We supply orthopaedic clinics, which fit our arms to people who have lost the left hand below the elbow. Before a definitive arm is ordered, the wearer needs a myoelectric prosthetic arm and hand on trial for some weeks, to learn the muscle signals and find out which grips matter. The limb changes shape in that time, so the socket is usually remade twice. Everything else should carry over to the new one.

The wearer needs a fist, a three-finger grip, a fingertip pinch and a key grip. A grip must hold without draining the battery, and a knocked finger must not break. The wearer must be able to set the wrist's angle, and to take the hand off with the other hand, without tools. Use is everyday, with sweat, crumbs and the odd splash.

The clinic provides a scan of each limb, two stock skin electrodes (18 × 26 × 9 mm) and the charger. The maker is a small device firm with its own machine shop and assembly room. It buys in castings, mouldings, sheet metal, printed parts, springs, electronics and coatings.

| Need | Target or limit |
|---|---|
| Volume | 200 arms a year |
| Cost to make | at most €3,500 |
| Whole arm with battery | at most 1,100 g |
| Hand, wrist joint to middle fingertip | at most 195 mm |
| Palm breadth | at most 95 mm |
| Bag on the four fingers, arm hanging | 152 N |
| Push on one fingertip; on the thumb | 32 N; 40 N |
| Fingertip pinch | at least 15 N |
| Each digit, full closing, unloaded | at most 1.2 s |
| Wrist | turns at least 300°, holds 0.7 N·m |
| One charge | at least 400 full grips |
| Supply | 7.4 V; charger 8.4 V, 1 A, 3.5 × 1.35 mm barrel plug |
| Charging safety | wearer never connected to the charger (IEC 60601-1) |

**Design reasoning**

## What loads the hand

The motors do not set the highest loads. A push of 32 N on the pad of a closed long finger acts through the finger's linkage like a force on an arm of about 100 mm. The drive pulls on a lever of only 5.8 mm there, so it must hold 32 × 100 / 5.8 ≈ 550 N. A bag hung wholly on one finger, 19 mm from the knuckle, gives nearly as much: 152 × 19 / 5.8 ≈ 500 N. Shared by four fingers, it is about 125 N each. The drive must hold these loads with the current off.

## Five small drives in a short palm

One large motor with cords to all fingers would save parts, but it would need a way to share force between digits and to hold some of them back for a pinch. Motors inside the fingers would leave the palm free. The little finger has only 27 mm between its joints, though, and a geared motor of useful torque is 38 mm long. So each finger gets its own motor in the palm.

The motor, screw and nut lie in line below the knuckle and reach 77 mm down from it. This puts the middle knuckle 85 mm above the hand's base. The fingers fan by 5°, so the motors' axes are about 13 mm apart at their tails. Two ribs of the chassis, 3 mm wide, reach down between motors of 10 mm; 12 mm motors would leave only about 2 mm there.

## A screw that pulls and then locks

An M4 × 0.7 screw has a lead angle of 3.6°. With friction of 0.12, the thread's friction angle is 7.9°, so the nut cannot drive the screw back and no brake is needed. At its 1.8 A limit the motor gives 92 mN·m. Divided by 0.36 mm, the thread's effective arm, that is 255 N at the nut.

Two links pull the first finger segment from the nut. Their lever is 5.8 mm with the finger closed, 8.5 mm in mid-stroke and 6.1 mm open. In a pinch at about 66° it is 7.9 mm, which gives 2.0 N·m before losses and an estimated 18 N at the pad.

The nut travels 12 mm. At 1,100 rpm it moves 12.8 mm/s, so a finger closes in 0.94 s.

The motor's shaft drives the screw by a flat and slides in it. Thrust goes from the screw's collar into a ball bearing and the frame, and the gearhead sees none of it. The frame is milled from 7075 aluminium.

A 5 mm slot in each link lets a knock fold the finger, and two torsion springs lift it again. At 550 N each link carries 275 N through 2.15 mm² beside the slot, or 128 MPa. Contact at the slot's end is much more severe, so the links are full-hard 301 strip.

A bronze bar couples the outer segment to the frame. It turns the outer segment slowly at first and fast near the end, so the finger stays long for a pinch and curls for a fist.

## Four grips from one thumb

A motor for the thumb's swing would add mass and cost. A friction joint is light, but 20 N sideways at 55 mm is 1.1 N·m, and the wearer would have to overcome at least that much at every change. A positive lock avoids this. The thumb is lifted 2 mm, swung, and let down over a 2 mm pin at −15, 0, 15 or 56°, for fist, three-finger, pinch and key grip.

Flexion is powered. The motor stands on the swing axis, and gears of 18 and 26 teeth turn a parallel screw. Its 48 mN·m becomes 69 mN·m and an estimated 173 N at the nut after gear losses. The nut's 10 mm take 0.95 s. A push of 40 N at 30 mm from the pivot needs 40 × 30 / 7.7 ≈ 156 N at the nut in the closed position, which the screw holds.

The thumb swings in a milled fork. A 21 mm standoff ties the fork's top to the chassis, so grip force closes through metal and not through the palm shell.

## Wrist: turned, held and released by hand

A powered wrist would need a sixth motor for a movement that the other hand can make. Two balls on springs of 19 to 30 N click into 24 holes of a hardened ring. At the weaker end they hold 2 × 19 × 1.33 × 16.8 mm = 0.85 N·m. Stop pins limit the turn to 340°.

The hub runs in two 6803 bearings, 14 mm apart. A side push of 32 N at a straight fingertip makes about 6 N·m, or up to 450 N on a row, against a static rating of about 900 N.

The hand goes on with a quarter-turn bayonet, and a sprung pin latches it. A coaxial plug carries supply and signals through the axis. Lugs and lip have 0.1 mm of room and 0.03 mm of tolerance each way, which leaves 0.04 to 0.16 mm.

## A forearm that outlives its socket

A one-piece forearm would be stiff and simple, but each refit would scrap all of it. Instead, two splints join the wrist to the socket. A rib inside each splint lies in a groove of the wrist and takes pull off the screws.

Four M4 screws hold the splints to the socket. Each passes through a steel sleeve that stands on a threaded insert, so its clamping force does not squeeze nylon. A new socket needs the same four bosses, two electrode windows and a seat for the battery box. The windows, 18.4 × 26.4 mm, fit the clinic's 18 × 26 mm electrodes. Battery box and electrodes are taped on and move across too.

## Printed nylon, few different parts

Eighteen nylon designs besides the socket would need moulds. At an assumed €5,000 each, spread over two years' 400 arms, that is €225 an arm. Printing in nylon powder needs no moulds, and the socket differs for every wearer anyway. Pin holes are printed small and reamed in a jig.

The cost aim also makes index and middle finger identical, and puts the same nut and thrust ring in all five drives. Loaded metal parts are milled, turned or laser-cut, which suits 200 to 1,600 pieces a year.

## Current, leads and charging

With all five motors pulling, the limits drop to 4 × 1.31 + 0.76 = 6.0 A, an estimated 6.85 A at worst. That is within the pack's 8 A but only 2% below the 7 A fuse, whose time-current curve must be checked against a full grip before release. Closing and opening at 6.0 A for a second each uses 12 A·s. So 400 grips take 1.33 Ah of the 2 Ah pack, and the rest feeds the electronics.

A two-pole change-over switch puts the pack either on the arm or on the charging socket, never on both. A fuse and a diode protect the charging line. The diode ends the charge at about 8.2 V, which costs some capacity.

Motor leads plug into the board under the back cover. The thumb's leads roll in a loop between its frame and a clip on the fork.

## Assembly and repair

Each finger is built on its own frame, and four of them are screwed to the chassis. Thumb and fork go on the wrist plate, followed by the palm shell. The chassis then enters from the back, and board and cover close the hand. For repair the finger units come out the same way, with the chassis. With the palm shell off and its two pivot pins unscrewed, the thumb comes out of its fork sideways.

## Check against the brief

- **Volume:** met; no piece depends on large-series tooling.
- **Cost:** not costed; bought parts and shop hours must be added up against the €3,500. Printing, shared parts and the hand-set wrist and thumb serve it.
- **Mass:** to be tested; estimated at 950 g.
- **Size:** met; the hand is about 171 mm long from the wrist's parting line and the palm 84 mm broad.
- **Bag, 152 N:** to be tested, with the socket's hold on each wearer's elbow.
- **Fingertip, 32 N:** to be tested. The drive pin bears on nylon with about 30 MPa at 550 N, the most heavily pressed nylon in the finger.
- **Thumb, 40 N:** to be tested; the screw holds the 156 N.
- **Pinch:** to be tested; estimated at 18 N.
- **Closing time:** met; 0.94 s for fingers and 0.95 s for the thumb at the motors' rated speed.
- **Wrist:** met; 340° and 0.85 N·m.
- **400 grips:** to be tested.
- **Supply and charger:** met for the 7.4 V pack and, with a jack for 3.5 mm plugs rated 12 V and 1 A, for the charger's 8.4 V and 1 A. The jack's order must still name the 1.35 mm pin.
- **Charging safety:** to be tested to the standard; the switch separates wearer and charger.
- **Four grips, hold without current:** met; the thumb locks at four angles, and the screws' 3.6° lead angle is below the 7.9° friction angle.
- **Removal with the other hand:** to be tested; it takes no tools, but the latch must be held out while the turn starts.
- **Knocks:** to be tested. The slots yield only to knocks that close a finger; for one that forces it open or sideways, the load on pins and nylon has still to be worked out.
- **Splashes, sweat and crumbs:** to be tested. The slits for the links stay open, so the hand is not watertight and crumbs can get in. The board needs a protective coating, which isn't specified yet.
- **Refit:** met; only the socket, its inserts and the tapes are renewed.

Two trade-offs remain. In the key grip the short thumb meets the index finger's outer segment, not the first. The bayonet does not accept other makers' hands.

design.py (build123d, millimetres) builds the pieces and their assembly, and ends with product, the parts list, where each made piece names the folder of its shop programs. Part 1 of 4:

FILE: design.py
"""Myoelectric left hand with five motors, on a splinted below-elbow trial socket."""
import cmath
import math
from functools import cache
from types import SimpleNamespace

from build123d import *

# Hand: z along the forearm from the hand's base, +x the back, +y the thumb side.
# Points in a finger's plane are complex numbers, x + z j, from its knuckle.

# ---- Pose
WRIST_HEIGHT = 330.7
LEAN_FORWARD, LEAN_LEFT, HAND_TURN = 10, 17, 20

# ---- Fits
TIGHT, RUNNING = -0.02, 0.03  # reamed holes for ISO 8734 pins
PIN, LINK_PIN, MAIN_PIN = 2, 2.5, 3
GAP = 0.25  # beside printed faces that move
PITCH = {1.6: 0.35, 2: 0.4, 2.5: 0.45, 3: 0.5, 4: 0.7, 5: 0.8}

# ---- Fingers
KNUCKLE_X, FAN_CENTRE = 5, -141
OPEN, TRAVEL = -4, 90
FINGERS = {  # fan angle, knuckle height, size, flexion
    "index": (7.5, 84.5, "Long", 41),
    "middle": (2.5, 85, "Long", OPEN),
    "ring": (-2.5, 83, "Ring", OPEN),
    "little": (-7.5, 79, "Little", 0),
}
SIZES = {  # first segment, outer segment, coupling bar, bar pin on the outer segment
    "Long": (38, 43, 32.4, -4 + 2.5j),
    "Ring": (31, 38, 25.8, -4.1 + 2.9j),
    "Little": (27, 35, 22.2, -4.4 + 3.4j),
}
KNUCKLE_R, CHEEK_R, TONGUE_R, TONGUE_HALF = 7.4, 6, 4.7, 4.5
PAD_X, PAD_FROM = -2.6, 0.55
PEG_D, PEG_L, PEG_BARB, PEGS, THUMB_PEGS = 3, 3, 0.45, (6, 12.5), (21, 30)
CRANK = -6.6 + 5.4j  # drive pin, pressed through the first segment so that it can be driven out
FOLD, FOLD_W = 5, 2.65  # slot in the links, along which a knock folds the finger
ANCHOR = -2.6 + 6.5j  # the coupling bar's fixed pin
LINK_L, THUMB_LINK_L, LINK_T, LINK_W, LINK_Y, LINK_EYE_R = 20, 26.5, 1, 2.4, 3.1, 2.4
BAR_T, BAR_W, EYE_R = 1.5, 2.8, 2.1
LINK = (LINK_W, LINK_EYE_R, LINK_T, LINK_PIN + RUNNING)  # width, eye, thickness, holes
BAR = (BAR_W, EYE_R, BAR_T, PIN + RUNNING)
LINK_ROOM = LINK_Y + LINK_T + GAP
CUSHION_X, CREASE = -9, 0.5  # crease round the first segment's oval cushion
# Each return spring gives 8 N mm open and 23 N mm closed, at 1150 MPa
SPRING_WIRE, SPRING_R, SPRING_TURNS, SPRING_PITCH = 0.6, 4.2, 5, 0.62
SPRING_Y, SPRING_LEGS, SPRING_LEANS, SPRING_PRELOAD = 3.1, (13, 7), (11, 15), 50
SPRING_BOSS_D, SPRING_ROOM, SPRING_HOLE = 6.9, 6.8, (1.95, 3.35, 1.5)  # the hole's x, y and diameter

# ---- Finger drive
SCREW_X, SCREW_D, SCREW_TIP, SCREW_TAIL = -5, 4, -10, -38.4
MOTOR_D, MOTOR_L, MOTOR_FACE, GEARHEAD_L, ENCODER_L = 10, 38, -39, 12, 2.5
SHAFT_D, SHAFT_L, SHAFT_FLAT, SHAFT_SEAT = 2, 3.5, 0.8, 3
COLLAR_D, COLLAR_L, END_FLOAT = 8, 1.3, 0.05
THRUST_D, THRUST_L, THRUST_Z = 9, 4, -35
RING_D, RING_PITCH, RING_L, RING_Z = 10, 0.75, 2.5, THRUST_Z - COLLAR_L - END_FLOAT
NUT_L, NUT_W, NUT_BACK, NUT_PIN = 7, 6.1, 3.5, -1 - 1j
TRUNNION_D, TRUNNION_HALF = LINK_PIN - 0.05, 5.6
E_CLIP, E_CLIP_Y, E_CLIP_GROOVE = (1.9, 4.5, 0.5), 4.15, 0.55  # DIN 6799
FRAME_W, FRAME_BACK, FRAME_FRONT, FRAME_FOOT = 11.6, 4, -11, -48
FRAME_WALL, FRAME_NECK, LUG_W, NUT_STOP = -29.5, -10, 5, (-7.5, -9.6)
TIP_D, TIP_BUSH_D, TIP_BUSH_L = 2, 3, 1.9  # the screw's tip runs in bronze, in the nut's stop
HORN_SLOT, HORN_FLOOR = 1.7, 3.8
KNUCKLE_BUSH_D, BUSH_PRESS = 4.5, 0.02
FRAME_SCREWS, MOTOR_PLAY = (-13.5, -26), 0.05
CLAMP_AT, CLAMP_SEAT, CLAMP_TOP, SLIT = 2 - 44.3j, -3.7, -39.8, 0.8
CORNER = 1.6  # inside corners of milled outlines

# ---- Thumb, from its swing axis
SWING_AT, SWINGS = (-16, 18), {"power": -15, "tripod": 0, "pinch": 15, "key": 56}
THUMB_PIVOT, THUMB_OPEN, THUMB_TRAVEL = -32 + 42j, 50, 62
THUMB_CRANK, CRANK_T, CRANK_TANG = 8.5 + 0.3j, 1.5, 15
THUMB_BOSS_R, THUMB_NOSE_R, THUMB_HUB_D, THUMB_HUB_HALF = 6.2, 4.6, 8, LINK_ROOM - 0.1
BARREL_R, BARREL_BACK, BACK_CHAMFER, CHAMFER_ANGLE = 9.6, 6.9, 1.5, 30
THUMB_FOOT, DECK_Z, ARCH_Z, ARCH_X, WEB_T = 11, 41.2, (44.3, 48), (-3.8, 5.2, 9), 5.8
MODULE, PINION_TEETH, WHEEL_TEETH, GEAR_W, GEAR_Z, BACKLASH = 0.5, 18, 26, 2.5, 41.5, 0.04
THUMB_SCREW_X = -MODULE * (PINION_TEETH + WHEEL_TEETH) / 2
THUMB_MOTOR_L, MOTOR_NOSE, THUMB_THRUST_Z, THUMB_COLLAR_Z = 30, (8, 2), 34.6, 33.6  # the nose's diameter and length
JAW_AT, JAW_H, JAW_SCREW, JAW_SEAT = 6.8 + 33.5j, 6.2, (1.6, 1.8, 3.4), 2.8  # split clamp of the motor; its screw's size, hole and counterbore
CLAMP_SAW, SLIT_SAW_AT, JAW_SAW_AT = 25, JAW_AT + 10, 6 + 12.3j  # the saw's diameter, and its centre at the end of each cut
NOTCH_ANGLE, NOTCH, MOUTH_R, MOUTH_D, GROMMET, BEND_R = -22, 3.3, 10, 5, (2.4, 3.5, 2), 4.3  # where the motor's leads leave the frame
LOOP_CLIP_AT, LOOP_CLIP, LOOP_TOP = (-16.8, 22), (4.2, 0.6, 5), 34  # the clip's screw (y, z); its reach, thickness and width
THUMB_STOPS, THUMB_THREAD, RELIEF_D, SCREW_BUSH = (14, 31.3), (14.2, 32.1), 3, (TIP_D, 4, 3)
WHEEL_SEAT_D, WHEEL_FLAT = 3, 1.1
ROOT_SCREWS, ROOT_SEAT = ((-24.5, 25), (-26.5, 31.5), (-18.5, 20)), 6
SWING_BOSS_D, SWING_BOSS_TOP, SPRING_FLOOR, LIFT = 7.2, 50.3, 45.1, 2
FORK_T, FORK_ARMS, FORK_BAR, FORK_HEEL = 8, (3.3, 7, SWING_BOSS_TOP + LIFT, 56.5), (-24.6, -12.6), -28.5
FORK_SCREWS, PALM_SCREWS, TIE_Z = (-16, -24.5), ((-20, 16), (-20, 45)), 52
PIVOT_D, PIVOT_THREAD, PIVOT_RELIEF, PIVOT_HEAD, PIVOT_KEY = 4, (5, 0.5), (4.3, 0.9), (6.5, 1.2), (2.5, 2)  # socket for an ISO 2936 key
PIVOT_ENDS, KEY_PLAY, SPRING_BORE, REAMER_SHORT = (THUMB_FOOT - 0.1, 47.6), 0.04, 2.7, 0.5
REED_Z, REED_D, REED_L, REED_TIP = 36, 3, 11, -10.1
LOCK_T, LOCK_R, LOCK_DEPTH = 4, 10, 1.7
LOCK_SCREWS = ((5.7, 3.9), (-5.7, 3.9), (-5.7, -3.9))
SWING_SPRING = dict(wire=0.4, outer=2.5, active_coils=10, free_length=9.6, fitted_length=8)

# ---- Skins. Rows: z, x from, x to, half width, fullness toward -x and +x, x of the widest line
PALM_ROWS = (
    (0, -27, 25, 26.5, 2.7, 2, 0), (4, -29, 23.6, 29.5, 2.9, 2, 0), (13, -31.5, 21.2, 33, 2.7, 2.15, 0),
    (24, -30, 20.4, 36.5, 2.7, 2.35, 0), (37, -26.5, 21.2, 39.5, 2.7, 2.45, 0), (50, -25, 21.6, 42, 2.7, 2.55, 0),
    (60, -22, 21, 42, 2.7, 2.7, 0.5), (68, -15.5, 18.6, 41, 2.9, 3, 2), (76, -9, 15.4, 40, 3, 3.3, 3), (86, -3, 12.5, 39, 3, 3.4, 4))
THUMB_ROWS = (
    (-7, -8, 6.8, 7.8, 3.4, 3.6, -1), (0, -9.8, 6.8, 8.5, 3.2, 3.6, -1), (5, -10.4, 6.4, 8.7, 3, 3.4, -1),
    (13, -8.5, 7.5, 8.8, 2.7, 2.8, 0), (20, -5, 10, 8.8, 2.5, 2.5, 2), (27, -2, 11, 8.2, 2.5, 2.4, 3),
    (33, -1.5, 9.4, 6.7, 2.4, 2.3, 2.5), (37.5, -1.3, 5.2, 4.2, 2.2, 2.2, 1.3), (39.5, -0.6, 1.6, 1.5, 2, 2, 0.4))
ROOT_ROWS = (  # along x, with heights for x from and x to
    (-39, 34, 45, 7.6, 4, 4, 40), (-33, 25.5, 47.5, 8.7, 4, 5, 37), (-27, 19.5, 48.3, 9.2, 4, 6, 34), (-20, 15, 47.5, 9.3, 4, 6, 32),
    (-13, 11, 46.6, 9.3, 5, 6, 30), (-6, 8.5, 46.2, 8.9, 5, 6, 29), (0, 8, 46, 8.3, 5, 6, 29))
THUMB_PAD = ((12, 16.5), (4, 16), (4, 42))

# ---- Palm
WALL, FLOOR, FLOOR_HOLE = 1.9, 1, 47
FACET = Plane((-19, -21, 61), z_dir=(-0.85, -0.2, 0.5))  # the flat on the ball of the palm, under the little finger
SEAM = ((-12, -1), (-10.5, 30), (-7.5, 60), (-4.5, 67.5), (1, 72.5), (9.2, 75))  # on the little finger's side
FAR_SEAM = ((-8, -1), (-8, 48), (-2, 56))
SEAM_GAP, LIP_T, LIP_W, LIP_PLAY, LIP_Z = 0.1, 1, 2, 0.15, ((6, 56), (14, 46))  # the lip on the near and the far side
FRAME_SLOT, LINK_SLOT, HOOD_FOOT, HOOD_T = (-2.4, 6.2), (-9.2, 5), (-11.2, -14.2), 1.1  # the slots' front ends and half widths
WELL_R, WELL_Z, WELL_WALL, WELL_END = BARREL_R + 0.4, (FORK_ARMS[1] - 0.4, ARCH_Z[1] + LIFT + 0.3), 1.2, 62  # the thumb's well
WIPER_T, WIPER_W, WIPER_LAP = 0.5, 12, 0.8
RIB_CENTRE, RIB_COUNT, RIB_FAN, RIB_DEPTH, RIB_MARGIN = (36, 21), 15, (118, 88), 0.7, 4.5
CHASSIS_X, CHASSIS_T, POST_H, POST_D = KNUCKLE_X + FRAME_BACK, 2.5, 4, 5
FOOT_HALF, FOOT_H, FOOT_T, ANKLE_L, FOOT_SCREWS = 14.2, 8, 6, 16.5, ((13.5, -9), (13.5, 9))
SPAR_W, SPAR_H, SPAR_L, SPAR_FAN = 3, 6.5, 66, 5  # ribs of the chassis, between the drives
WINDOW_X, WINDOW_Y, WINDOW_R = (-7, 7), (9.8, 14.5), 2.8  # for the leads and their plugs
BOARD_SCREWS, COVER_SCREWS = ((0, 34), (-17.5, 59), (17.5, 59)), (12.5, 67)
BOARD_X, BOARD_T = CHASSIS_X + POST_H, 1
BOARD_CORNERS = ((16, 19, 2), (20, 34, 2), (20, 61, 2), (-20, 61, 2), (-20, 34, 2), (-16, 19, 2))
BOARD_SOCKETS = {  # place on the board, way that the mouth faces, poles
    "index": (20, 50.3, 0, 6), "middle": (10.5, 20, -90, 6), "ring": (-10.5, 20, -90, 6), "little": (-20, 50.3, 180, 6),
    "thumb": (20, 40, 0, 6), "supply": (-20, 39.6, 180, 7), "muscles": (-18, 30.7, 180, 3), "reed": (18, 31.3, 0, 2)}
COVER_TOP, COVER_SEAT, PALM_SEAT = 81.5, 17.5, -23.5
BUTTON_H, BUTTON_Z, CAP_D, BEEPER_AT, VENT_X, VENT_D = 6, 27, 5.4, (-7.5, 56.5), 18, 6

# ---- Wrist
WRIST_D, PLATE_T, SPIGOT_D = 50, 7, 22
BAYONET_W, BAYONET_Z, HUB_TOP, HUB_NECK_D = 16, -4.5, -0.3, 15.8
BAYONET_PLAY, BAYONET_BAND, LUG_AT = 0.1, 0.03, (9.5, 3.5)  # room between lugs and lip, the tolerance of each, and where it is gauged
LATCH_Z, LATCH_D, LATCH_L, LATCH_PIN, LATCH_TIP_R, LATCH_STROKE = -3.5, 5, 13.8, 3, 8.2, 3
COLLAR_Z, COLLAR_SCREW_Z, COLLAR_SCREWS, COLLAR_TURN = (-21, -7.3), -16, 8, -107.5
INSERT_D, INSERT_Z, SPLINT_GROOVE = 45, (-37, -12.2), (41.8, -33, -30)
WRIST_BEARING, WRIST_BEARING_Z, SHOULDER_D = (17, 26, 5), (-33, -19), (19.5, 23.5)
FLANGE_D, FLANGE_Z, HUB_END, HUB_BORE = 38, -11, -35.5, 12
DETENT_R, DETENTS, DIMPLE_D, PLUNGER_ANGLES = 16.8, 24, 2.4, (157.5, 337.5)
RATCHET_T, RATCHET_DOWEL_R, RATCHET_DOWELS = 1, 13, (67.5, 247.5)
PLUNGER_D, PLUNGER_L, BALL_D, BALL_OUT = 5, 12, 3, 0.8
WRIST_TURN, STOP_R, STOP_ANGLE, STOP_Z = 170, 20.3, -22.5, -8.6
HOLDER_T, HOLDER_ANGLE, PLUG_D, NECK_D, BRIDGE_SCREWS = 2, 67.5, 10, 8, ((-6, 13), (-6, -13))
HOLDER_FLOOR, HOLDER_BORE, BRIDGE_DOWELS, BRIDGE_SLOT = 3, 24.2, ((-9.5, 9.5), (-9.5, -9.5)), 0.3
CLEAT_T, CLEAT_Z, CLEAT_HOLES, WIRE_D = 4, -12, (-6, 0, 6), 2.4

# ---- Forearm
SPLINT_R, SPLINT_T, SPLINT_L, SPLINT_SPREAD, SPLINT_TOP = 27, 2.5, 232.5, 7.3, -24.6
SPLINT_ANGLES, SPLINT_EDGE = (-122.5, 57.5), (3.5, 17)
SPLINT_SCREW_ANGLE, SPLINT_SCREW_Z, SPLINT_GRIP, FOOT_D, FOOT_SAG, TIE_SLOTS = 35, -222, 4.5, 10, 0.55, (7.5, 12)
SLEEVE_D, SLEEVE_BORE, SLEEVE_SUNK, SLEEVE_PRESS, FOOT_INSERT = 6, 4.2, 1, 0.08, (5, 4.7)
CLIP_ANGLE, CLIP_Z, CLIP_H = -56.5, -150, 6.5
RAIL_FROM, RAIL_TOP, RAIL_SLOTS = -108, 30.5, ((-131, 26), (-178, 34), (-226, 22))
CELL_PITCH, CELL_R, CELL_DEPTH, MESH_Z, MESH_BORDER = 3.6, 1.5, 0.6, (-25, -206), 13
STRAP_T, STRAP_Z, STRAP_HALF, STRAP_SCREW, STRAP_SCREW_Z, SADDLE_HALF = 2, (-30.8, -21.2), 47, 35, -27, 40
SOCKET_WALL, TAPE_T, TAPE_GAP = 3, 0.6, 0.05
PULL_HOLE, PULL_CHAMFER = 12, 0.8  # through the end wall, for the pull sock
SOCKET_ROWS = (  # ellipses from the crook of the elbow (x, z) to its point (x, z), y from, y to
    (8.5, -78, -8.5, -78, -27, -10), (16, -86, -16, -86, -29, 5), (23, -98, -23, -98, -30, 18),
    (28, -120, -28, -120, -30.5, 27), (32, -150, -33, -150, -33, 33), (36, -180, -36, -180, -35, 39),
    (40, -215, -41, -215, -38, 44), (43, -244, -45, -249, -40, 47), (44.5, -254, -46, -283, -42, 47),
    (46, -261, -44, -318, -43, 47), (48, -269, -26, -346, -45, 46), (52, -279, 14, -363, -47, 45), (58, -291, 62, -374, -47, 42))
BANDS = {"Upper band": (3, 3.6), "Middle band": (4.42, 5), "Lower band": (5.3, 5.68), "Upper tape": (6.65, 6.98), "Lower tape": (8.62, 9.2)}
ROUND, BRIM = range(135, 495, 20), 9.2  # angles from the crook of the elbow; the last closed section
# Trim line at those angles: a cup behind the elbow and a wing on the near side; crook, underside and far side are open for the limb
TRIM = (9.5, 9.6, 9.7, 10, 10.5, 11.7, 12, 12, 12, 11.8, 10.8, 9.8, 9.5, 9.4, 9.4, 9.3, 9.3, 9.4)
BOX_TAPE = (7.2, 8.35)
ELECTRODE, ELECTRODE_ROW, ELECTRODE_ANGLES = (18, 26, 9), 6.12, (-116, 90)
ELECTRODE_OUT, ELECTRODE_EDGE, BOOT_L, BOOT_RISE = 3.5, 2.5, 8, 25
ELECTRODE_ARMS, ELECTRODE_PLAY = (2, 32), 0.4  # width and span of the suspension arms; room in the printed window
ELECTRODE_TAPE, TAPE_LEAVES = (5.88, 6.36), 34  # the clear tape's rows, and the angle from an electrode at which it leaves the socket
BOX_SIZE, BOX_R, BOX_WALL, LID_H = (26, 52, 72), 3, 2, 9
BOX_ANGLE, BOX_OUT, BOX_Z = -150, 61, -287
PACK, PACK_Y, FOAM_T, SWITCH_Z, JACK_Z, LEAD_AT, LEAD_D, LEAD_SEAT = (20, 34, 52), 6.7, 3, -16, -28, (1.5, 17), 5, 7  # inside the box
SWITCH, SWITCH_LUG, LUG_PITCH = (13.5, 11.5, 10.5), (0.8, 2, 4), 4.7
CHARGE_PARTS, CHARGE_Y, CHARGE_Z = {"fuse": (7.5, 2.8, 7.1), "diode": (-7.5, 3.6, 7.6)}, -21.8, 4  # x, diameter and length
JUNCTION, JUNCTION_SCREWS, JUNCTION_LID = (18, 34, 12), (12, 24), 2

ARM = Pos(0, 0, WRIST_HEIGHT) * Rot(X=LEAN_FORWARD) * Rot(Y=-LEAN_LEFT)
HAND = ARM * Rot(Z=HAND_TURN)
THUMB = HAND * Pos(*SWING_AT)
COUPLING = ARM * Rot(Z=COLLAR_TURN)
ELBOW = ARM * Rot(Z=SPLINT_ANGLES[1])
BOX_ON_SOCKET = Rot(Z=BOX_ANGLE - SPLINT_ANGLES[1]) * Pos(BOX_OUT, 0, BOX_Z)
BOX = ELBOW * BOX_ON_SOCKET
SPREAD = Pos(0.4, 0, SPLINT_TOP) * Rot(Y=-SPLINT_SPREAD)
PENDANT = Pos(-20, -15, WRIST_HEIGHT - 170) * Rot(Y=-8) * Rot(X=90)
UP, DOWN = (Align.CENTER, Align.CENTER, Align.MIN), (Align.CENTER, Align.CENTER, Align.MAX)
CUT, KEEP = Mode.SUBTRACT, Mode.INTERSECT


# ---------------------------------------------------------------- Linkages and places
def turned(point, degrees):
    return point * cmath.rect(1, math.radians(degrees))


def xz(point, y=0):
    return point.real, y, point.imag


def polar(r, degrees, z=0):
    return turned(r, degrees).real, turned(r, degrees).imag, z


def nut_pin(crank, x, link):
    """Where the links hold the nut's trunnions, on the line x."""
    return complex(x, crank.imag - math.sqrt(link**2 - (crank.real - x) ** 2))


def curl(size, flexion):
    """Direction of the outer segment, from the four-bar linkage."""
    first, _, bar, pin = SIZES[size]
    back = ANCHOR - turned(first * 1j, flexion)
    spread = math.acos((abs(pin) ** 2 + abs(back) ** 2 - bar**2) / (2 * abs(pin) * abs(back)))
    return math.degrees(cmath.phase(back) - spread - cmath.phase(pin)) % 360


def knuckle(finger):
    fan, z, _, _ = FINGERS[finger]
    return Pos(KNUCKLE_X, (z - FAN_CENTRE) * math.tan(math.radians(fan)), z) * Rot(X=-fan)


def radial(r, degrees, z):
    """A place whose z points away from the axis."""
    return Rot(Z=degrees) * Pos(r, 0, z) * Rot(Y=90)


def across(point, y):
    """A place in a finger's plane whose z points along +y."""
    return Pos(xz(point, y)) * Rot(X=-90)


def between(a, b, y):
    return Plane(xz(a, y), x_dir=xz(b - a), z_dir=(0, 1, 0)).location


def at(place, *point):
    return list((place * Pos(*point)).position) if point else list(place.position)


def way(place, *direction):
    return list((place * Pos(*direction)).position - place.position)


# ---------------------------------------------------------------- Features
def outline(*corners):
    """A face drawn anticlockwise round corners (x, y) and rounds (x, y, r); r is negative in a hollow."""
    rounds = [(complex(*c[:2]), c[2] if len(c) > 2 else 0) for c in corners]
    lines = []
    for (a, ra), (b, rb) in zip(rounds, rounds[1:] + rounds[:1]):
        out = (b - a) / abs(b - a) * cmath.rect(1, -math.acos((ra - rb) / abs(b - a)))
        lines.append((a + ra * out, b + rb * out))
    edges, flat = [], lambda p: (p.real, p.imag)
    for (a, b), (c, _) in zip(lines, lines[1:] + lines[:1]):
        edges.append(Edge.make_line(flat(a), flat(b)))
        if abs(c - b) > 1e-6:
            edges.append(Edge.make_tangent_arc(flat(b), flat(b - a), flat(c)))
    return Face(Wire(edges))


def disc(r, centre=0j):
    return Face(Wire.make_circle(r, Plane((centre.real, centre.imag, 0))))


def eye(point, r):
    return point.real, point.imag, r


def sideways(faces, y0, y1=None, mode=Mode.ADD):
    """Extrudes a side view from y0 to y1, or y0 each way."""
    y0, y1 = (-y0, y0) if y1 is None else (y0, y1)
    with BuildSketch(Plane.XZ.offset(-y0)) as view:
        for face in faces if isinstance(faces, list) else [faces]:
            add(face)
    return extrude(view.sketch, amount=y1 - y0, dir=(0, 1, 0), mode=mode)


def upright(face, z0, z1, mode=Mode.ADD):
    return extrude(Pos(0, 0, z0) * face, amount=z1 - z0, dir=(0, 0, 1), mode=mode)


def rod(d, z0, z1, place=Location(), mode=Mode.ADD):
    with Locations(place * Pos(0, 0, z0)):
        Cylinder(d / 2, z1 - z0, align=UP, mode=mode)


def lathe(profile, place=Location(), mode=Mode.ADD):
    """Revolves points (diameter, z)."""
    face = Face(Wire.make_polygon([(d / 2, 0, z) for d, z in profile]))
    revolve(place * face, Axis.Z.located(place), mode=mode)


def groove(d, z0, z1, other, place=Location()):
    lathe([(d, z0), (other, z0), (other, z1), (d, z1)], place, CUT)


def hole(point, along, d, depth, **more):
    return dict(at=list(point), along=list(along), d=d, depth=depth, **more)


def tapped(point, along, size, length, run_out=2):
    return hole(point, along, round(size - PITCH[size], 2), length + run_out, tap=size, tap_depth=length)


def reamed(point, along, d, depth):
    return hole(point, along, round(round(d * 2) / 2 - 0.2, 2), depth, ream=round(d, 2))


def pin_hole(point, d, half=9.5):
    return reamed(xz(point, half), (0, -1, 0), d, 2 * half + 1)


def drill(holes):
    for h in holes:
        place, d = Plane(h["at"], z_dir=h["along"]).location, h.get("ream", h["d"])
        mouth = [(d, -0.5)]
        if "tap" in h:
            mouth = [(h["tap"], -0.5), (h["tap"], h["tap_depth"]), (d, h["tap_depth"])]
        if "countersink" in h:
            mouth = [(h["countersink"], -0.5), (h["countersink"], 0), (d, (h["countersink"] - d) / 2)]
        lathe([(0, -0.5), *mouth, (d, h["depth"] - 0.3 * d), (0, h["depth"])], place, CUT)


def blend(rows, t):
    """The row at t, on curves that pass through all rows and never overshoot them."""
    k = min(int(t), len(rows) - 2)
    t, out = t - k, []
    for column in zip(*rows):
        steps = [b - a for a, b in zip(column, column[1:])]
        slopes = [steps[0], *(2 * p * q / (p + q) if p * q > 0 else 0 for p, q in zip(steps, steps[1:])), steps[-1]]
        out.append(column[k] + t * t * (3 - 2 * t) * steps[k] + t * (1 - t) * ((1 - t) * slopes[k] - t * slopes[k + 1]))
    return out


def oval(z, x0, x1, half, n0, n1, mid):
    """A section across z. Fullness 2 is an ellipse, 6 nearly square."""
    edges = []
    for deep, n in ((x0 - mid, n0), (x1 - mid, n1)):
        rays = [turned(1, 15 * k) for k in range(13)]
        rim = [p / (abs(p.real) ** n + abs(p.imag) ** n) ** (1 / n) for p in rays]
        points = [Vector(mid + deep * p.imag, half * p.real, z) for p in rim]
        edges.append(Edge.make_spline(points, [Vector(s * deep * math.pi / 12, 0, 0) for s in (1, -1)], parameters=list(range(13)), scale=False))
    return Wire(edges)


@cache
def skin(rows, wall=0):
    """A smooth solid through rows; with a wall, what lies that far inside it."""
    sections = []
    for k in range(2 * len(rows) - 1):
        row, a, b = (blend(rows, min(max(k / 2 + d, 0), len(rows) - 1)) for d in (0, -0.5, 0.5))
        for i, inward in ((1, 1), (2, -1), (3, -1)):
            row[i] += inward * wall * math.hypot(1, (b[i] - a[i]) / (b[0] - a[0]))
        sections.append(oval(*row))
    return Solid.make_loft(sections)


# ---------------------------------------------------------------- Fingers
def first_rows(length):
    rows = ((-8, -8.5, 7.6, 7.8), (0, -9, 7.6, 8.4), (5, -11.3, 7.2, 8.5), (10, -13, 6.7, 8.5),
            (length - 12, -13, 6.2, 8.3), (length - 3, -10.5, 6.3, 8), (length + 7, -8, 6.4, 7.5))
    return tuple((*row, 3.7 if 0 <= row[0] <= 5 else 2.9, 3.5, -1.8) for row in rows)


def outer_rows(length):
    rows = ((-7, -8, 6, 7.4, 3.2), (1, -8, 6.3, 7.7, 3.2), (0.28 * length, -7.7, 5.8, 7.7, 2.8), (0.52 * length, -6.1, 5, 7.2, 2.6),
            (length - 9, -6.3, 4.2, 7, 2.4), (length - 4, -5.3, 3.7, 5.9, 2.3), (length - 1.2, -3.6, 2.6, 3.9, 2.1), (length, -1.4, 0.8, 1.3, 2))
    return tuple((*row, row[4], max(-1.3, row[1] / 4)) for row in rows)


def first_holes(size):
    return [pin_hole(0j, MAIN_PIN + TIGHT), *(pin_hole(p, LINK_PIN + TIGHT) for p in (CRANK, SIZES[size][0] * 1j))]


def outer_holes(size):
    return [pin_hole(0j, LINK_PIN + RUNNING, TONGUE_HALF), pin_hole(SIZES[size][3], PIN + TIGHT, TONGUE_HALF)]


def first_segment(size):
    length, leg_x, pocket = SIZES[size][0], SPRING_R + SPRING_WIRE / 2, SPRING_R + SPRING_WIRE
    with BuildPart() as crease:
        sideways(outline((CUSHION_X - CREASE, 6), (CUSHION_X, 6), (CUSHION_X, length - 4), (CUSHION_X - CREASE, length - 4)), 10)
        add(skin(first_rows(length), CREASE), mode=CUT)
    with BuildPart() as part:
        add(skin(first_rows(length)))
        add(crease.part, mode=CUT)
        side = outline(eye(0j, KNUCKLE_R), (9, 4), (9, length), (-4, length), (-16, length - 5), (-16, 11), (-10.5, 4.5), (-8, 1.7))
        sideways([side, disc(CHEEK_R, length * 1j)], 10, mode=KEEP)
        # Room for the horn, the links and the return springs
        sideways(disc(abs(ANCHOR) + EYE_R + 0.5), LUG_W / 2 + GAP, mode=CUT)
        sideways(outline((-17, -9), (3.8, -9), (pocket, -1), (2.5, 4), (-1, 9, 2.4), (-17, 11)), LINK_ROOM, mode=CUT)
        leg = Rot(Z=SPRING_LEANS[1]) * outline((leg_x - 2, 0), (leg_x, 0), (leg_x, SPRING_LEGS[1] + 0.8), (leg_x - 2, SPRING_LEGS[1] + 0.8))
        sideways([disc(pocket), leg], SPRING_ROOM, mode=CUT)
        for s in (-1, 1):  # bosses that carry the springs, with room for the coils to wind down
            sideways(disc(SPRING_BOSS_D / 2), *sorted((s * (LUG_W / 2 + 0.15), s * SPRING_ROOM)))
        # Way of the coupling bar, and the fork of the middle joint
        sideways(outline((-8, 5), (9, 5), (4.4, 16), (2.5, length - 4), (-8, length - 4)), BAR_T / 2 + GAP, mode=CUT)
        sideways(outline((-17, length - 9.8), (-2, length - 8.5), eye(length * 1j, TONGUE_R + GAP), (TONGUE_R + GAP, length + 0.5),
                         (8, length + 0.5), (8, length + 8), (-17, length + 8)), TONGUE_HALF + 0.2, mode=CUT)
        sideways(disc(1.5, length * 1j + turned(SIZES[size][3], 26)), 0, 10, CUT)  # way in for the bar's pin
        drill(first_holes(size))
    return part.part


def pad_zone(size):
    length = SIZES[size][1]
    return outline((-10, PAD_FROM * length + 0.5), (PAD_X, PAD_FROM * length), (PAD_X, length + 1), (-10, length + 1))


def pegs(x, depth, heights, mode):
    """The barbed pegs that place a pad on its segment and hold it while its adhesive cures"""
    for z in heights:
        lathe([(0, 0), (PEG_D, 0), (PEG_D, depth / 2), (PEG_D + 2 * PEG_BARB, depth / 2), (PEG_D - 0.4, depth), (0, depth)], Pos(x, 0, z) * Rot(Y=90), mode)


def outer_segment(size):
    _, length, _, pin = SIZES[size]
    with BuildPart() as part:
        add(skin(outer_rows(length)))
        side = outline((0, 0), (9, 4), (9, length + 1), (-10, length + 1), (-10, 9), eye(pin, 2.4), (-3, -3))
        sideways([side, disc(TONGUE_R)], 10, mode=KEEP)
        for s in (-1, 1):  # the tongue
            sideways([disc(CHEEK_R + GAP), outline((0, -9), (-1, 10.4), (-8, 12.6), (-12, 12.6), (-12, -9))], *sorted((s * TONGUE_HALF, s * 10)), CUT)
        sideways(outline((-12, -9), (3.5, -9), (-1.9, -1), eye(pin, EYE_R + 0.3), (-12, pin.imag + 3)), BAR_T / 2 + 0.2, mode=CUT)
        sideways(pad_zone(size), 10, mode=CUT)
        pegs(PAD_X, PEG_L, [length - z for z in PEGS], CUT)
        drill(outer_holes(size))
    return part.part


def tip_pad(size):
    with BuildPart() as part:
        add(skin(outer_rows(SIZES[size][1])))
        sideways(pad_zone(size), 10, mode=KEEP)
        pegs(PAD_X, PEG_L, [SIZES[size][1] - z for z in PEGS], Mode.ADD)
    return part.part


def bar_outline(length, width, r, slot=0):
    neck, y, wide = r + 2, width / 2 + 3, [(slot, 0, r)] if slot else []
    return outline((0, 0, r), *wide, (slot + neck, -y, -3), (length - neck, -y, -3), (length, 0, r), (length - neck, y, -3), (slot + neck, y, -3), *wide)


def bar_holes(length, thickness, d, slot=0):
    return [reamed((x, 0, thickness), (0, 0, -1), d, thickness + 2) for x in ([length] if slot else [0, length])]


def fold_slot(length):
    return outline((0, 0, FOLD_W / 2), (length, 0, FOLD_W / 2))


def flat_bar(length, width, r, thickness, d, slot=0):
    with BuildPart() as part:
        extrude(bar_outline(length, width, r, slot), amount=thickness)
        if slot:
            extrude(fold_slot(slot), amount=thickness, mode=CUT)
        drill(bar_holes(length, thickness, d, slot))
    return part.part


def spring_angle(flexion):
    return 360 * SPRING_TURNS + sum(SPRING_LEANS) + flexion


def spring_legs(flexion, side):
    """Places where the fixed and the moving leg leave the coil."""
    return Rot(Y=SPRING_LEANS[0]) * Pos(SPRING_R, 0), Rot(Y=-flexion - SPRING_LEANS[1]) * Pos(SPRING_R, side * SPRING_PITCH * spring_angle(flexion) / 360)


def return_spring(flexion, side):
    fixed, moving = spring_legs(flexion, side)
    (low, high), wire = sorted((0, moving.position.Y)), SPRING_WIRE + 0.02
    with BuildPart() as part:
        rod(2 * SPRING_R + wire, low - wire / 2, high + wire / 2, across(0j, 0))
        rod(2 * SPRING_R - wire, low - 1, high + 1, across(0j, 0), CUT)
        rod(SPRING_WIRE, -SPRING_LEGS[0], 0, fixed)
        rod(SPRING_WIRE, 0, SPRING_LEGS[1], moving)
    return part.part


def make_long_first_segment():
    return first_segment("Long")


def make_ring_first_segment():
    return first_segment("Ring")


def make_little_first_segment():
    return first_segment("Little")


def make_long_outer_segment():
    return outer_segment("Long")


def make_ring_outer_segment():
    return outer_segment("Ring")


def make_little_outer_segment():
    return outer_segment("Little")


def make_long_pad():
    return tip_pad("Long")


def make_ring_pad():
    return tip_pad("Ring")


def make_little_pad():
    return tip_pad("Little")


def make_long_bar():
    return flat_bar(SIZES["Long"][2], *BAR)


def make_ring_bar():
    return flat_bar(SIZES["Ring"][2], *BAR)


def make_little_bar():
    return flat_bar(SIZES["Little"][2], *BAR)


def make_drive_link():
    return flat_bar(LINK_L, *LINK, FOLD)


def make_thumb_link():
    return flat_bar(THUMB_LINK_L, *LINK)


def make_far_spring():
    return return_spring(OPEN, 1)


def make_near_spring():
    return return_spring(OPEN, -1)


def make_far_index_spring():
    return return_spring(FINGERS["index"][3], 1)


def make_near_index_spring():
    return return_spring(FINGERS["index"][3], -1)


# ---------------------------------------------------------------- Finger drive
def frame_outline():
    """The nut runs on the guide between two square stops; the upper one carries the screw's tip."""
    corner, (x, z) = SCREW_X + NUT_BACK + 0.05 - CORNER, NUT_STOP
    return outline((FRAME_BACK, FRAME_FOOT), eye(0j, FRAME_BACK), eye(ANCHOR, EYE_R), eye(0j, FRAME_BACK), (SCREW_X - 0.3, z + TIP_BUSH_L + 2.3, -2.3), (x, z + TIP_BUSH_L),
                   (x, z), (corner, z - CORNER, -CORNER), (corner, FRAME_WALL + CORNER, -CORNER), (FRAME_FRONT + 1, FRAME_WALL - 1, 1), (FRAME_FRONT, FRAME_FOOT))


FRAME_BORES = {"motor": (MOTOR_D + MOTOR_PLAY, MOTOR_FACE), "thread": (RING_D, RING_Z + 0.3), "core": (RING_D - RING_PITCH, RING_Z + 1.5),
               "thrust bearing": (THRUST_D + 0.05, THRUST_Z + THRUST_L), "screw": (SCREW_D + 0.3, FRAME_WALL + 2)}
FRAME_HOLES = [*(tapped((FRAME_BACK, 0, z), (-1, 0, 0), 2.5, 6.5, 1.5) for z in FRAME_SCREWS), tapped(xz(CLAMP_AT, FRAME_W / 2), (0, -1, 0), 2, 6.4, 1.5),
               *(hole((SPRING_HOLE[0], s * SPRING_HOLE[1], FRAME_NECK), (0, 0, -1), SPRING_HOLE[2], 5) for s in (-1, 1)), pin_hole(ANCHOR, PIN + TIGHT, LUG_W / 2),
               reamed((SCREW_X, 0, NUT_STOP[1]), (0, 0, 1), TIP_BUSH_D, TIP_BUSH_L + 2.5)]
SLIT_FLOOR = (complex(FRAME_FRONT + 2, FRAME_FOOT), CLAMP_TOP * 1j)  # a slanted saw cut that spares the front wall


def make_drive_frame():
    half, (a, b) = FRAME_W / 2, SLIT_FLOOR
    with BuildPart() as part:
        sideways(frame_outline(), half)
        for s in (-1, 1):
            sideways(outline((-8, FRAME_NECK), (8, FRAME_NECK), (8, 12), (-8, 12)), *sorted((s * LUG_W / 2, s * FRAME_W)), CUT)
        sideways(outline((-8, HORN_FLOOR), (8, HORN_FLOOR), (8, 12), (-8, 12)), HORN_SLOT / 2, mode=CUT)
        sideways(disc(KNUCKLE_BUSH_D / 2), LUG_W, mode=CUT)  # H6 seat for an ISO 3547 bush
        for d, z in FRAME_BORES.values():
            rod(d, FRAME_FOOT, z, Pos(SCREW_X, 0), CUT)
        lathe([(0, FRAME_FOOT), (MOTOR_D + 0.65, FRAME_FOOT), (MOTOR_D - 0.35, FRAME_FOOT + 0.5), (0, FRAME_FOOT + 0.5)], Pos(SCREW_X, 0), CUT)
        # Split clamp that grips the gearhead all round
        sideways(outline(eye(a, 0), (-a.real, FRAME_FOOT), eye(2 * b - a, 0)), SLIT / 2, mode=CUT)
        upright(outline((FRAME_FRONT, -half), (FRAME_BACK, -half), (FRAME_BACK, 0), (FRAME_FRONT, 0)), CLAMP_TOP - SLIT, CLAMP_TOP, CUT)
        sideways(disc(2.5, CLAMP_AT), -half, CLAMP_SEAT, CUT)
        sideways(disc(1.1, CLAMP_AT), -half, 0, CUT)
        drill(FRAME_HOLES)
    return part.part


NECK, JOURNAL_D, JOURNAL_END = SCREW_D - 0.02, TIP_D - RUNNING, NUT_STOP[1] + TIP_BUSH_L
TIP_PROFILE = [(JOURNAL_D - 0.3, JOURNAL_END), (JOURNAL_D, JOURNAL_END - 0.15), (JOURNAL_D, SCREW_TIP)]
SCREW_PROFILE = [(SCREW_D - 1, SCREW_TIP), (SCREW_D, SCREW_TIP - 0.5), (SCREW_D, FRAME_WALL), (NECK, FRAME_WALL - 0.1),
                 (NECK, THRUST_Z), (COLLAR_D, THRUST_Z), (COLLAR_D, THRUST_Z - COLLAR_L)]
TAIL_PROFILE = [(NECK - 0.4, SCREW_TAIL), (NECK, SCREW_TAIL + 0.2), (NECK, THRUST_Z - COLLAR_L)]
SCREW_PILOT = hole((0, 0, SCREW_TAIL), (0, 0, 1), 2 * SHAFT_FLAT, SHAFT_SEAT + 1.5)
SHAFT_BORE = (SHAFT_D + 0.02, SHAFT_FLAT + 0.01)  # drives by its flat and slides, so no thrust reaches the gearhead


def make_lead_screw():
    with BuildPart() as part:
        lathe([(0, JOURNAL_END), *TIP_PROFILE, *SCREW_PROFILE, *TAIL_PROFILE[::-1], (0, SCREW_TAIL)])
        drill([SCREW_PILOT])
        upright(flatted(*SHAFT_BORE), SCREW_TAIL, SCREW_TAIL + SHAFT_SEAT, CUT)
    return part.part


TIP_BUSH_BORE = TIP_D + 0.01  # it closes to size when pressed in
TIP_BUSH_PROFILE = [(TIP_BUSH_D - 0.2, TIP_BUSH_L), (TIP_BUSH_D + BUSH_PRESS, TIP_BUSH_L - 0.2), (TIP_BUSH_D + BUSH_PRESS, 0)]


def make_tip_bush():
    """Takes up to 40 N of the nut's side load, at 12 MPa; the thrust ring takes the rest."""
    with BuildPart() as part:
        lathe([(TIP_BUSH_BORE, TIP_BUSH_L), *TIP_BUSH_PROFILE, (TIP_BUSH_BORE, 0)])
    return part.part


RING_HOLES = [hole((x, 0, RING_L), (0, 0, -1), 1, 1.6) for x in (-3.3, 3.3)]  # for a pin spanner


def make_thrust_ring():
    """A lead screw's journal bearing, screwed in to set its end float."""
    with BuildPart() as part:
        add(make_ring(SCREW_D + RUNNING, RING_D, RING_L))
        drill(RING_HOLES)
    return part.part


def nut_outline():
    x, z = NUT_BACK - 1.5, NUT_L / 2 - 1.5
    return outline((x, -z, 1.5), (x, z, 1.5), (-x, z, 1.5), (-x, -z, 1.5))


NUT_HOLES = [tapped((0, 0, NUT_L / 2), (0, 0, -1), SCREW_D, NUT_L + 1.5, 2.5)]


def make_drive_nut():
    with BuildPart() as part:
        sideways(nut_outline(), NUT_W / 2)
        sideways(disc(TRUNNION_D / 2, NUT_PIN), TRUNNION_HALF)
        for s in (-1, 1):
            groove(E_CLIP[0], s * E_CLIP_Y, s * (E_CLIP_Y + E_CLIP_GROOVE), TRUNNION_D + 1, across(NUT_PIN, 0))
        drill(NUT_HOLES)
    return part.part


def make_gear_motor(length, nose=None):
    with BuildPart() as part:
        d, can = MOTOR_D, MOTOR_D - 0.2
        lathe([(0, 0), (d - 0.4, 0), (d, -0.2), (d, -GEARHEAD_L), (can, -GEARHEAD_L), (can, ENCODER_L - length),
               (d - 1, ENCODER_L - length), (d - 1, -length), (0, -length)])
        rod(SHAFT_D + 0.04, -4, 0, mode=CUT)
        if nose:
            groove(nose[0], -nose[1], 0, d + 1)
    return part.part


def flatted(d, flat):
    return (disc(d / 2) & outline((-d, -d), (flat, -d), (flat, d), (-d, d))).face()


def make_motor_shaft(length):
    with BuildPart() as part:
        rod(SHAFT_D, -4, 0.3)
        upright(flatted(SHAFT_D, SHAFT_FLAT), 0.3, length)
    return part.part


def make_ring(bore, outside, length):
    with BuildPart() as part:
        lathe([(bore, 0), (outside, 0), (outside, length), (bore, length)])
    return part.part


def make_thrust_race():
    with BuildPart() as part:
        lathe([(SCREW_D + 0.2, THRUST_L - 1.2), (THRUST_D, THRUST_L - 1.2), (THRUST_D, THRUST_L), (SCREW_D + 0.2, THRUST_L)])
        with Locations((0, 0, THRUST_L / 2 + 0.1)), PolarLocations((SCREW_D + THRUST_D) / 4, 6):
            Sphere(0.9)
    return part.part


# ---------------------------------------------------------------- Thumb
def thumb_pad_zone():
    return outline((14, THUMB_PAD[0][1]), (14, THUMB_PAD[-1][1]), *THUMB_PAD[::-1])


THUMB_HOLES = [pin_hole(0j, MAIN_PIN + TIGHT)]
CRANK_HOLES = [reamed((p.real, p.imag, CRANK_T), (0, 0, -1), d, CRANK_T + 2) for p, d in ((0j, MAIN_PIN + RUNNING), (THUMB_CRANK, LINK_PIN + TIGHT))]


def crank_outline(play=0):
    return outline(eye(0j, 3.8 + play), eye(THUMB_CRANK, 2.6 + play), (5.8, 7, play - 3), (0, CRANK_TANG, 2.5 + play))


def make_thumb_crank():
    """Carries the links' pull to the pivot; its tang is bonded deep in the tip."""
    with BuildPart() as part:
        extrude(crank_outline(), amount=CRANK_T)
        drill(CRANK_HOLES)
    return part.part


def make_thumb_tip():
    with BuildPart() as part:
        add(skin(THUMB_ROWS))
        sideways([disc(THUMB_BOSS_R), outline((0, 0), (14, 15), (14, 45), (-14, 45), (-14, -1))], 10, mode=KEEP)
        sideways([disc(THUMB_NOSE_R + GAP), outline((-14, -9), (14, -9), (14, 7), (4, 2.5), (-14, -0.6))], LINK_ROOM, mode=CUT)
        for s in (-1, 1):  # pockets of the cranks
            sideways([crank_outline(0.05), outline((-3.9, -9), (12, -9), (12, 0), (-3.9, 0))], *sorted((s * LINK_ROOM, s * (LINK_ROOM + CRANK_T + 0.1))), CUT)
        sideways(thumb_pad_zone(), 10, mode=CUT)
        pegs(THUMB_PAD[1][0], -PEG_L, THUMB_PEGS, CUT)
        drill(THUMB_HOLES)
    return part.part


def make_thumb_pad():
    with BuildPart() as part:
        add(skin(THUMB_ROWS))
        sideways(thumb_pad_zone(), 10, mode=KEEP)
        pegs(THUMB_PAD[1][0], -PEG_L, THUMB_PEGS, Mode.ADD)
    return part.part


def sector(r, *angles):
    return outline(eye(THUMB_PIVOT, 0), *(eye(THUMB_PIVOT + turned(r, a), 0) for a in angles))


def thumb_frame_outline():
    (front, _, back), top, x = ARCH_X, SWING_BOSS_TOP, THUMB_SCREW_X
    return outline((x - 3.2, THUMB_FOOT), (back, THUMB_FOOT), (back, top), (front, top), (front - CORNER, DECK_Z + CORNER, -CORNER), (x - 9.5, DECK_Z),
                   (-24, 41, -2.3), eye(THUMB_PIVOT, THUMB_NOSE_R), (-36.2, 36.9, -CORNER), (-32, 29), (-25, 21), (-17.3, 13.5, -CORNER))


def nut_window():
    """The nut slides on the wall toward which the links pull it, and stops on the window's ends."""
    x0, x1, (z0, z1), r = THUMB_SCREW_X - NUT_BACK - RUNNING, THUMB_SCREW_X + NUT_BACK + 0.1, THUMB_STOPS, CORNER
    return outline((x0 + r, z0 + r, r), (x1 - r, z0 + r, r), (x1 - r, z1 - r, r), (x0 + r, z1 - r, r))


WEB = ((-19, 9), (-12, 15), (-11, 27.9), (-24.5, 48), (-42, 48), (-42, 9))  # the frame is thinned here for the links
MOTOR_BORES = {"motor": (MOTOR_D + MOTOR_PLAY, DECK_Z - MOTOR_NOSE[1]), "motor's pilot": (MOTOR_NOSE[0] + MOTOR_PLAY, DECK_Z + 0.5)}
THUMB_RING_Z = THUMB_THRUST_Z + THRUST_L
SPINDLE_BORES = {"thread": (RING_D, THUMB_RING_Z - 0.3), "core": (RING_D - RING_PITCH, THUMB_RING_Z - 1.5), "thrust bearing": (THRUST_D + 0.05, THUMB_THRUST_Z - 0.2),
                 "collar": (COLLAR_D + 0.3, THUMB_COLLAR_Z - END_FLOAT), "screw": (SCREW_D + 0.3, THUMB_STOPS[1] - 1)}

THUMB_FRAME_HOLES = [reamed((THUMB_SCREW_X, 0, THUMB_FOOT), (0, 0, 1), SCREW_BUSH[1], 6), tapped(xz(JAW_AT, -SLIT / 2), (0, -1, 0), JAW_SCREW[0], 3.6, 2.6),
                     *(tapped((x, y, THUMB_FOOT), (0, 0, 1), 2, 5) for x, y in LOCK_SCREWS)]
CHAMFER_W, JAW_CUTS = BACK_CHAMFER / math.tan(math.radians(CHAMFER_ANGLE)), (JAW_AT.imag + JAW_H / 2, JAW_AT.imag - JAW_H / 2 - SLIT)
LEAD_NOTCH = radial(MOTOR_BORES["motor"][0] / 2, NOTCH_ANGLE, THUMB_FOOT + NOTCH / 2)


def make_thumb_frame():
    with BuildPart() as part:
        sideways(thumb_frame_outline(), FRAME_W / 2)
        back = part.faces().sort_by(Axis.X)[-1]
        chamfer(back.edges().filter_by(Axis.Z), CHAMFER_W, BACK_CHAMFER, reference=back)
        for s in (-1, 1):
            sideways(outline(*WEB), *sorted((s * WEB_T / 2, s * FRAME_W)), CUT)
        sideways(disc(THUMB_HUB_D / 2, THUMB_PIVOT), THUMB_HUB_HALF)
        pinion = outline((THUMB_SCREW_X, DECK_Z), (ARCH_X[1], DECK_Z), (ARCH_X[1], ARCH_Z[0]), (THUMB_SCREW_X, ARCH_Z[0]))
        sideways([nut_window(), pinion, disc(KNUCKLE_BUSH_D / 2, THUMB_PIVOT), *(disc(1.2, complex(*p)) for p in ROOT_SCREWS)], FRAME_W, mode=CUT)
        for d, z in MOTOR_BORES.values():
            rod(d, THUMB_FOOT, z, mode=CUT)
        for d, z in SPINDLE_BORES.values():
            rod(d, z, DECK_Z, Pos(THUMB_SCREW_X, 0), CUT)
        # Split clamp that grips the gearhead
        sideways(disc(CLAMP_SAW / 2, SLIT_SAW_AT), SLIT / 2, mode=CUT)
        for z in JAW_CUTS:
            upright(disc(CLAMP_SAW / 2, JAW_SAW_AT), z, z + SLIT, CUT)
        sideways(disc(JAW_SCREW[1] / 2, JAW_AT), 0, JAW_SEAT, CUT)
        sideways(disc(JAW_SCREW[2] / 2, JAW_AT), JAW_SEAT, FRAME_W, CUT)
        # Boss in which the swing pin runs, with the seat of its spring
        groove(SWING_BOSS_D, ARCH_Z[1], SWING_BOSS_TOP, 2 * BARREL_R + 1)
        rod(PIVOT_D, SPRING_FLOOR + REAMER_SHORT, SWING_BOSS_TOP, mode=CUT)
        rod(PIVOT_D - 0.2, SPRING_FLOOR, SWING_BOSS_TOP, mode=CUT)
        with Locations(LEAD_NOTCH):  # the leads are laid in from below, with their plug on
            Box(NOTCH, NOTCH, MOTOR_D, mode=CUT)
        rod(MOUTH_D, 0, MOUTH_D, Pos(polar(MOUTH_R, NOTCH_ANGLE, THUMB_FOOT)), CUT)  # room for their bend
        drill(THUMB_FRAME_HOLES)
    return part.part


LOCK_PLACES = [turned(-LOCK_R * 1j, swing) for swing in SWINGS.values()]
LOCK_HOLES = [reamed((0, 0, 0), (0, 0, 1), PIVOT_D, LOCK_T + 3), *(reamed(eye(p, 0), (0, 0, 1), PIN + RUNNING, LOCK_T + 2) for p in LOCK_PLACES),
              *(hole((x, y, 0), (0, 0, 1), 2.2, LOCK_T + 2, countersink=4.7) for x, y in LOCK_SCREWS)]


def lock_outline():
    return outline((0, 0, BARREL_R), *(eye(p, 2.2) for p in LOCK_PLACES))


def make_lock_plate():
    """The thumb is lifted off the lock pin, swung, and let down into the next hole"""
    with BuildPart() as part:
        extrude(lock_outline(), amount=LOCK_T)
        drill(LOCK_HOLES)
    return part.part


@cache
def thumb_root():
    """Both covers of the thumb's frame."""
    x, low, arch = THUMB_SCREW_X, THUMB_FOOT + 0.15, ARCH_X[0] - 0.15
    frame = Face(thumb_frame_outline().outer_wire().offset_2d(0.15))
    with BuildPart() as part:
        add(Plane((0, 0, 0), x_dir=(0, 0, 1), z_dir=(1, 0, 0)) * skin(ROOT_ROWS))
        rod(2 * BARREL_R, FORK_ARMS[1], ARCH_Z[1], Rot(Z=30))
        sideways(outline((-45, low), (BARREL_BACK, low), (BARREL_BACK, 52), (-45, 52)), 12, mode=KEEP)
        # Room for the tip, its cranks, the links, the frame and the gear
        sideways([disc(THUMB_BOSS_R + GAP, THUMB_PIVOT), sector(30, 32, 90, 170, 237)], 12, mode=CUT)
        sideways(sector(11.8, -48, -24, 0, 20, 40), LINK_ROOM + CRANK_T + 0.4, mode=CUT)
        sideways(outline((x - 4.8, 14), (x, 14), (x - 2.5, 34.5), (-25.5, 51), (-30, 51), (-27, 39), (x - 4.8, 21)), LINK_ROOM, mode=CUT)
        sideways(frame, WEB_T / 2, mode=CUT)
        sideways(outline((x - 4.8, 9), (9, 9), (9, 52), (arch, 52), (arch, ARCH_Z[0] + 0.2), (x - 7.3, ARCH_Z[0] + 0.2), (x - 9.8, DECK_Z + 0.2), (x - 4.8, 33)), FRAME_W / 2 + 0.1, mode=CUT)
        rod(MODULE * (WHEEL_TEETH + 2) + 0.5, DECK_Z, ARCH_Z[0], Pos(x, 0), CUT)
        rod(3.1, -1.2, 1, radial(BARREL_R, -90, REED_Z), CUT)
    return part.part


def make_thumb_root():
    with BuildPart() as part:
        add(thumb_root())
        split(bisect_by=Plane.XZ, keep=Keep.TOP)
        for (x, z), depth in zip(ROOT_SCREWS, (7.5, 10, 7.5)):  # the top pilot goes through
            rod(1.7, -depth, 0, across(complex(x, z), 0), CUT)
    return part.part


def make_thumb_root_lid():
    with BuildPart() as part:
        add(thumb_root())
        split(bisect_by=Plane.XZ, keep=Keep.BOTTOM)
        for x, z in ROOT_SCREWS:
            lathe([(0, 0), (2.4, 0), (2.4, ROOT_SEAT), (4.4, ROOT_SEAT), (4.4, 11), (0, 11)], across(complex(x, z), 0), CUT)
    return part.part


THUMB_SCREW_PROFILE = [(JOURNAL_D - 0.4, THUMB_FOOT + 0.3), (JOURNAL_D, THUMB_FOOT + 0.5), (JOURNAL_D, THUMB_THREAD[0]), (RELIEF_D, THUMB_THREAD[0]),
                       (SCREW_D, THUMB_THREAD[0] + 0.5), (SCREW_D, THUMB_COLLAR_Z), (COLLAR_D, THUMB_COLLAR_Z), (COLLAR_D, THUMB_THRUST_Z),
                       (NECK, THUMB_THRUST_Z), (NECK, GEAR_Z), (WHEEL_SEAT_D + 0.02, GEAR_Z),
                       (WHEEL_SEAT_D + 0.02, GEAR_Z + GEAR_W - 0.1), (WHEEL_SEAT_D - 0.4, GEAR_Z + GEAR_W + 0.2)]


def make_thumb_lead_screw():
    with BuildPart() as part:
        lathe([(0, THUMB_SCREW_PROFILE[0][1]), *THUMB_SCREW_PROFILE, (0, THUMB_SCREW_PROFILE[-1][1])])
        groove(RELIEF_D, THUMB_THREAD[1], THUMB_COLLAR_Z, SCREW_D + 1)
        sideways(outline((WHEEL_FLAT, GEAR_Z), (3, GEAR_Z), (3, GEAR_Z + 5), (WHEEL_FLAT, GEAR_Z + 5)), 3, mode=CUT)
    return part.part


def spur_gear(teeth, bore, flat):
    pitch_r, pressure = MODULE * teeth / 2, math.radians(20)
    base, root, tip = pitch_r * math.cos(pressure), pitch_r - 1.25 * MODULE, pitch_r + MODULE
    involute = lambda a: math.tan(a) - a
    half = lambda r: math.degrees((math.pi * MODULE / 2 - BACKLASH) / (2 * pitch_r) + involute(pressure) - involute(math.acos(min(base / r, 1))))
    with BuildPart() as part:
        with BuildSketch():
            with BuildLine():
                for k in range(teeth):
                    rise, fall = ([polar(r, 360 * k / teeth + s * half(r)) for r in (root, pitch_r, tip)] for s in (-1, 1))
                    ThreePointArc(*rise)
                    Line(rise[2], fall[2])
                    ThreePointArc(*fall)
                    Line(fall[0], polar(root, 360 * (k + 1) / teeth - half(root)))
            make_face()
            add(flatted(bore, flat), mode=CUT)
        extrude(amount=GEAR_W)
    return part.part


def make_thumb_pinion():
    return spur_gear(PINION_TEETH, *SHAFT_BORE)


def make_thumb_gear():
    return spur_gear(WHEEL_TEETH, WHEEL_SEAT_D, WHEEL_FLAT)


def fork_outline():
    """The upper arm ends the thumb's lift."""
    (back, front), (low, under, over, high), nose, r = FORK_BAR, FORK_ARMS, FORK_T / 2, CORNER
    return outline((FORK_HEEL, 0), (front, 0), (front + r, low - r, -r), (nose, low), (nose, under), (front, under + r, -r), (front, under + 5),
                   (front + r, over - r, -r), (nose, over), (nose - 0.7, high - 0.7, 0.7), (back + 2, high - 2, 2), (back - 2, 12, -2), (FORK_HEEL + 1, 9, 1))


FORK_HOLES = [*(hole((0, 0, z), (0, 0, s), PIVOT_THREAD[0] - PIVOT_THREAD[1], 7.5, tap=PIVOT_THREAD[0], tap_depth=5.3, pitch=PIVOT_THREAD[1])
                for z, s in ((FORK_ARMS[0], 1), (FORK_ARMS[3], -1))),
              tapped((FORK_T / 2, *LOOP_CLIP_AT), (-1, 0, 0), 2, 4.6, 1.8),
              reamed((0, -LOCK_R, FORK_ARMS[0]), (0, 0, 1), PIN + TIGHT, 6), hole((0, FORK_BAR[0], REED_Z), (0, 1, 0), REED_D + 0.1, 14),
              *(tapped((0, y, 0), (0, 0, 1), 3, 6) for y in FORK_SCREWS),
              *(tapped((-FORK_T / 2, y, z), (1, 0, 0), 2.5, FORK_T + 1) for y, z in (*PALM_SCREWS, (-SWING_AT[1], TIE_Z)))]


def make_thumb_fork():
    with BuildPart() as part:
        extrude(Plane.YZ * fork_outline(), amount=FORK_T / 2, both=True)
        drill(FORK_HOLES)
    return part.part


# Length of each pivot pin's thread, and of its whole shank
FOOT_PIN = (FORK_ARMS[1] - FORK_ARMS[0] - 0.2, PIVOT_ENDS[0] - FORK_ARMS[0])
SWING_PIN = (FORK_ARMS[3] - FORK_ARMS[2] - 0.2, FORK_ARMS[3] - PIVOT_ENDS[1])
SPRING_ROOF = SPRING_FLOOR + SWING_SPRING["fitted_length"] - FORK_ARMS[3]
KEY_PILOT = hole((0, 0, PIVOT_HEAD[1]), (0, 0, -1), PIVOT_KEY[0], PIVOT_KEY[1] + 1.2)


def pivot_profile(threaded, length):
    d, journal = PIVOT_THREAD[0], PIVOT_D - RUNNING
    return [(journal - 0.4, -length), (journal, 0.3 - length), (journal, -threaded), (d - 0.6, -threaded), (d, 0.3 - threaded), (d, 0), (PIVOT_HEAD[0], 0), PIVOT_HEAD]


def pivot_pin(threaded, length):
    """Screws into the fork up to its head; with both pins out, the thumb comes out sideways"""
    with BuildPart() as part:
        lathe([(0, -length), *pivot_profile(threaded, length), (0, PIVOT_HEAD[1])])
        groove(PIVOT_RELIEF[0], -PIVOT_RELIEF[1], 0, PIVOT_HEAD[0])
        drill([KEY_PILOT])
        with BuildSketch(Plane.XY.offset(PIVOT_HEAD[1])) as key:
            RegularPolygon((PIVOT_KEY[0] + KEY_PLAY) / 2, 6, major_radius=False)
        extrude(key.sketch, amount=-PIVOT_KEY[1], mode=CUT)
    return part.part


def make_foot_pin():
    return pivot_pin(*FOOT_PIN)


def make_swing_pin():
    """Houses the swing spring. 40 N on the thumb's pad put 77 N on it and bend it with 55 MPa."""
    with BuildPart() as part:
        add(pivot_pin(*SWING_PIN))
        rod(SPRING_BORE, -SWING_PIN[1], SPRING_ROOF, mode=CUT)
    return part.part
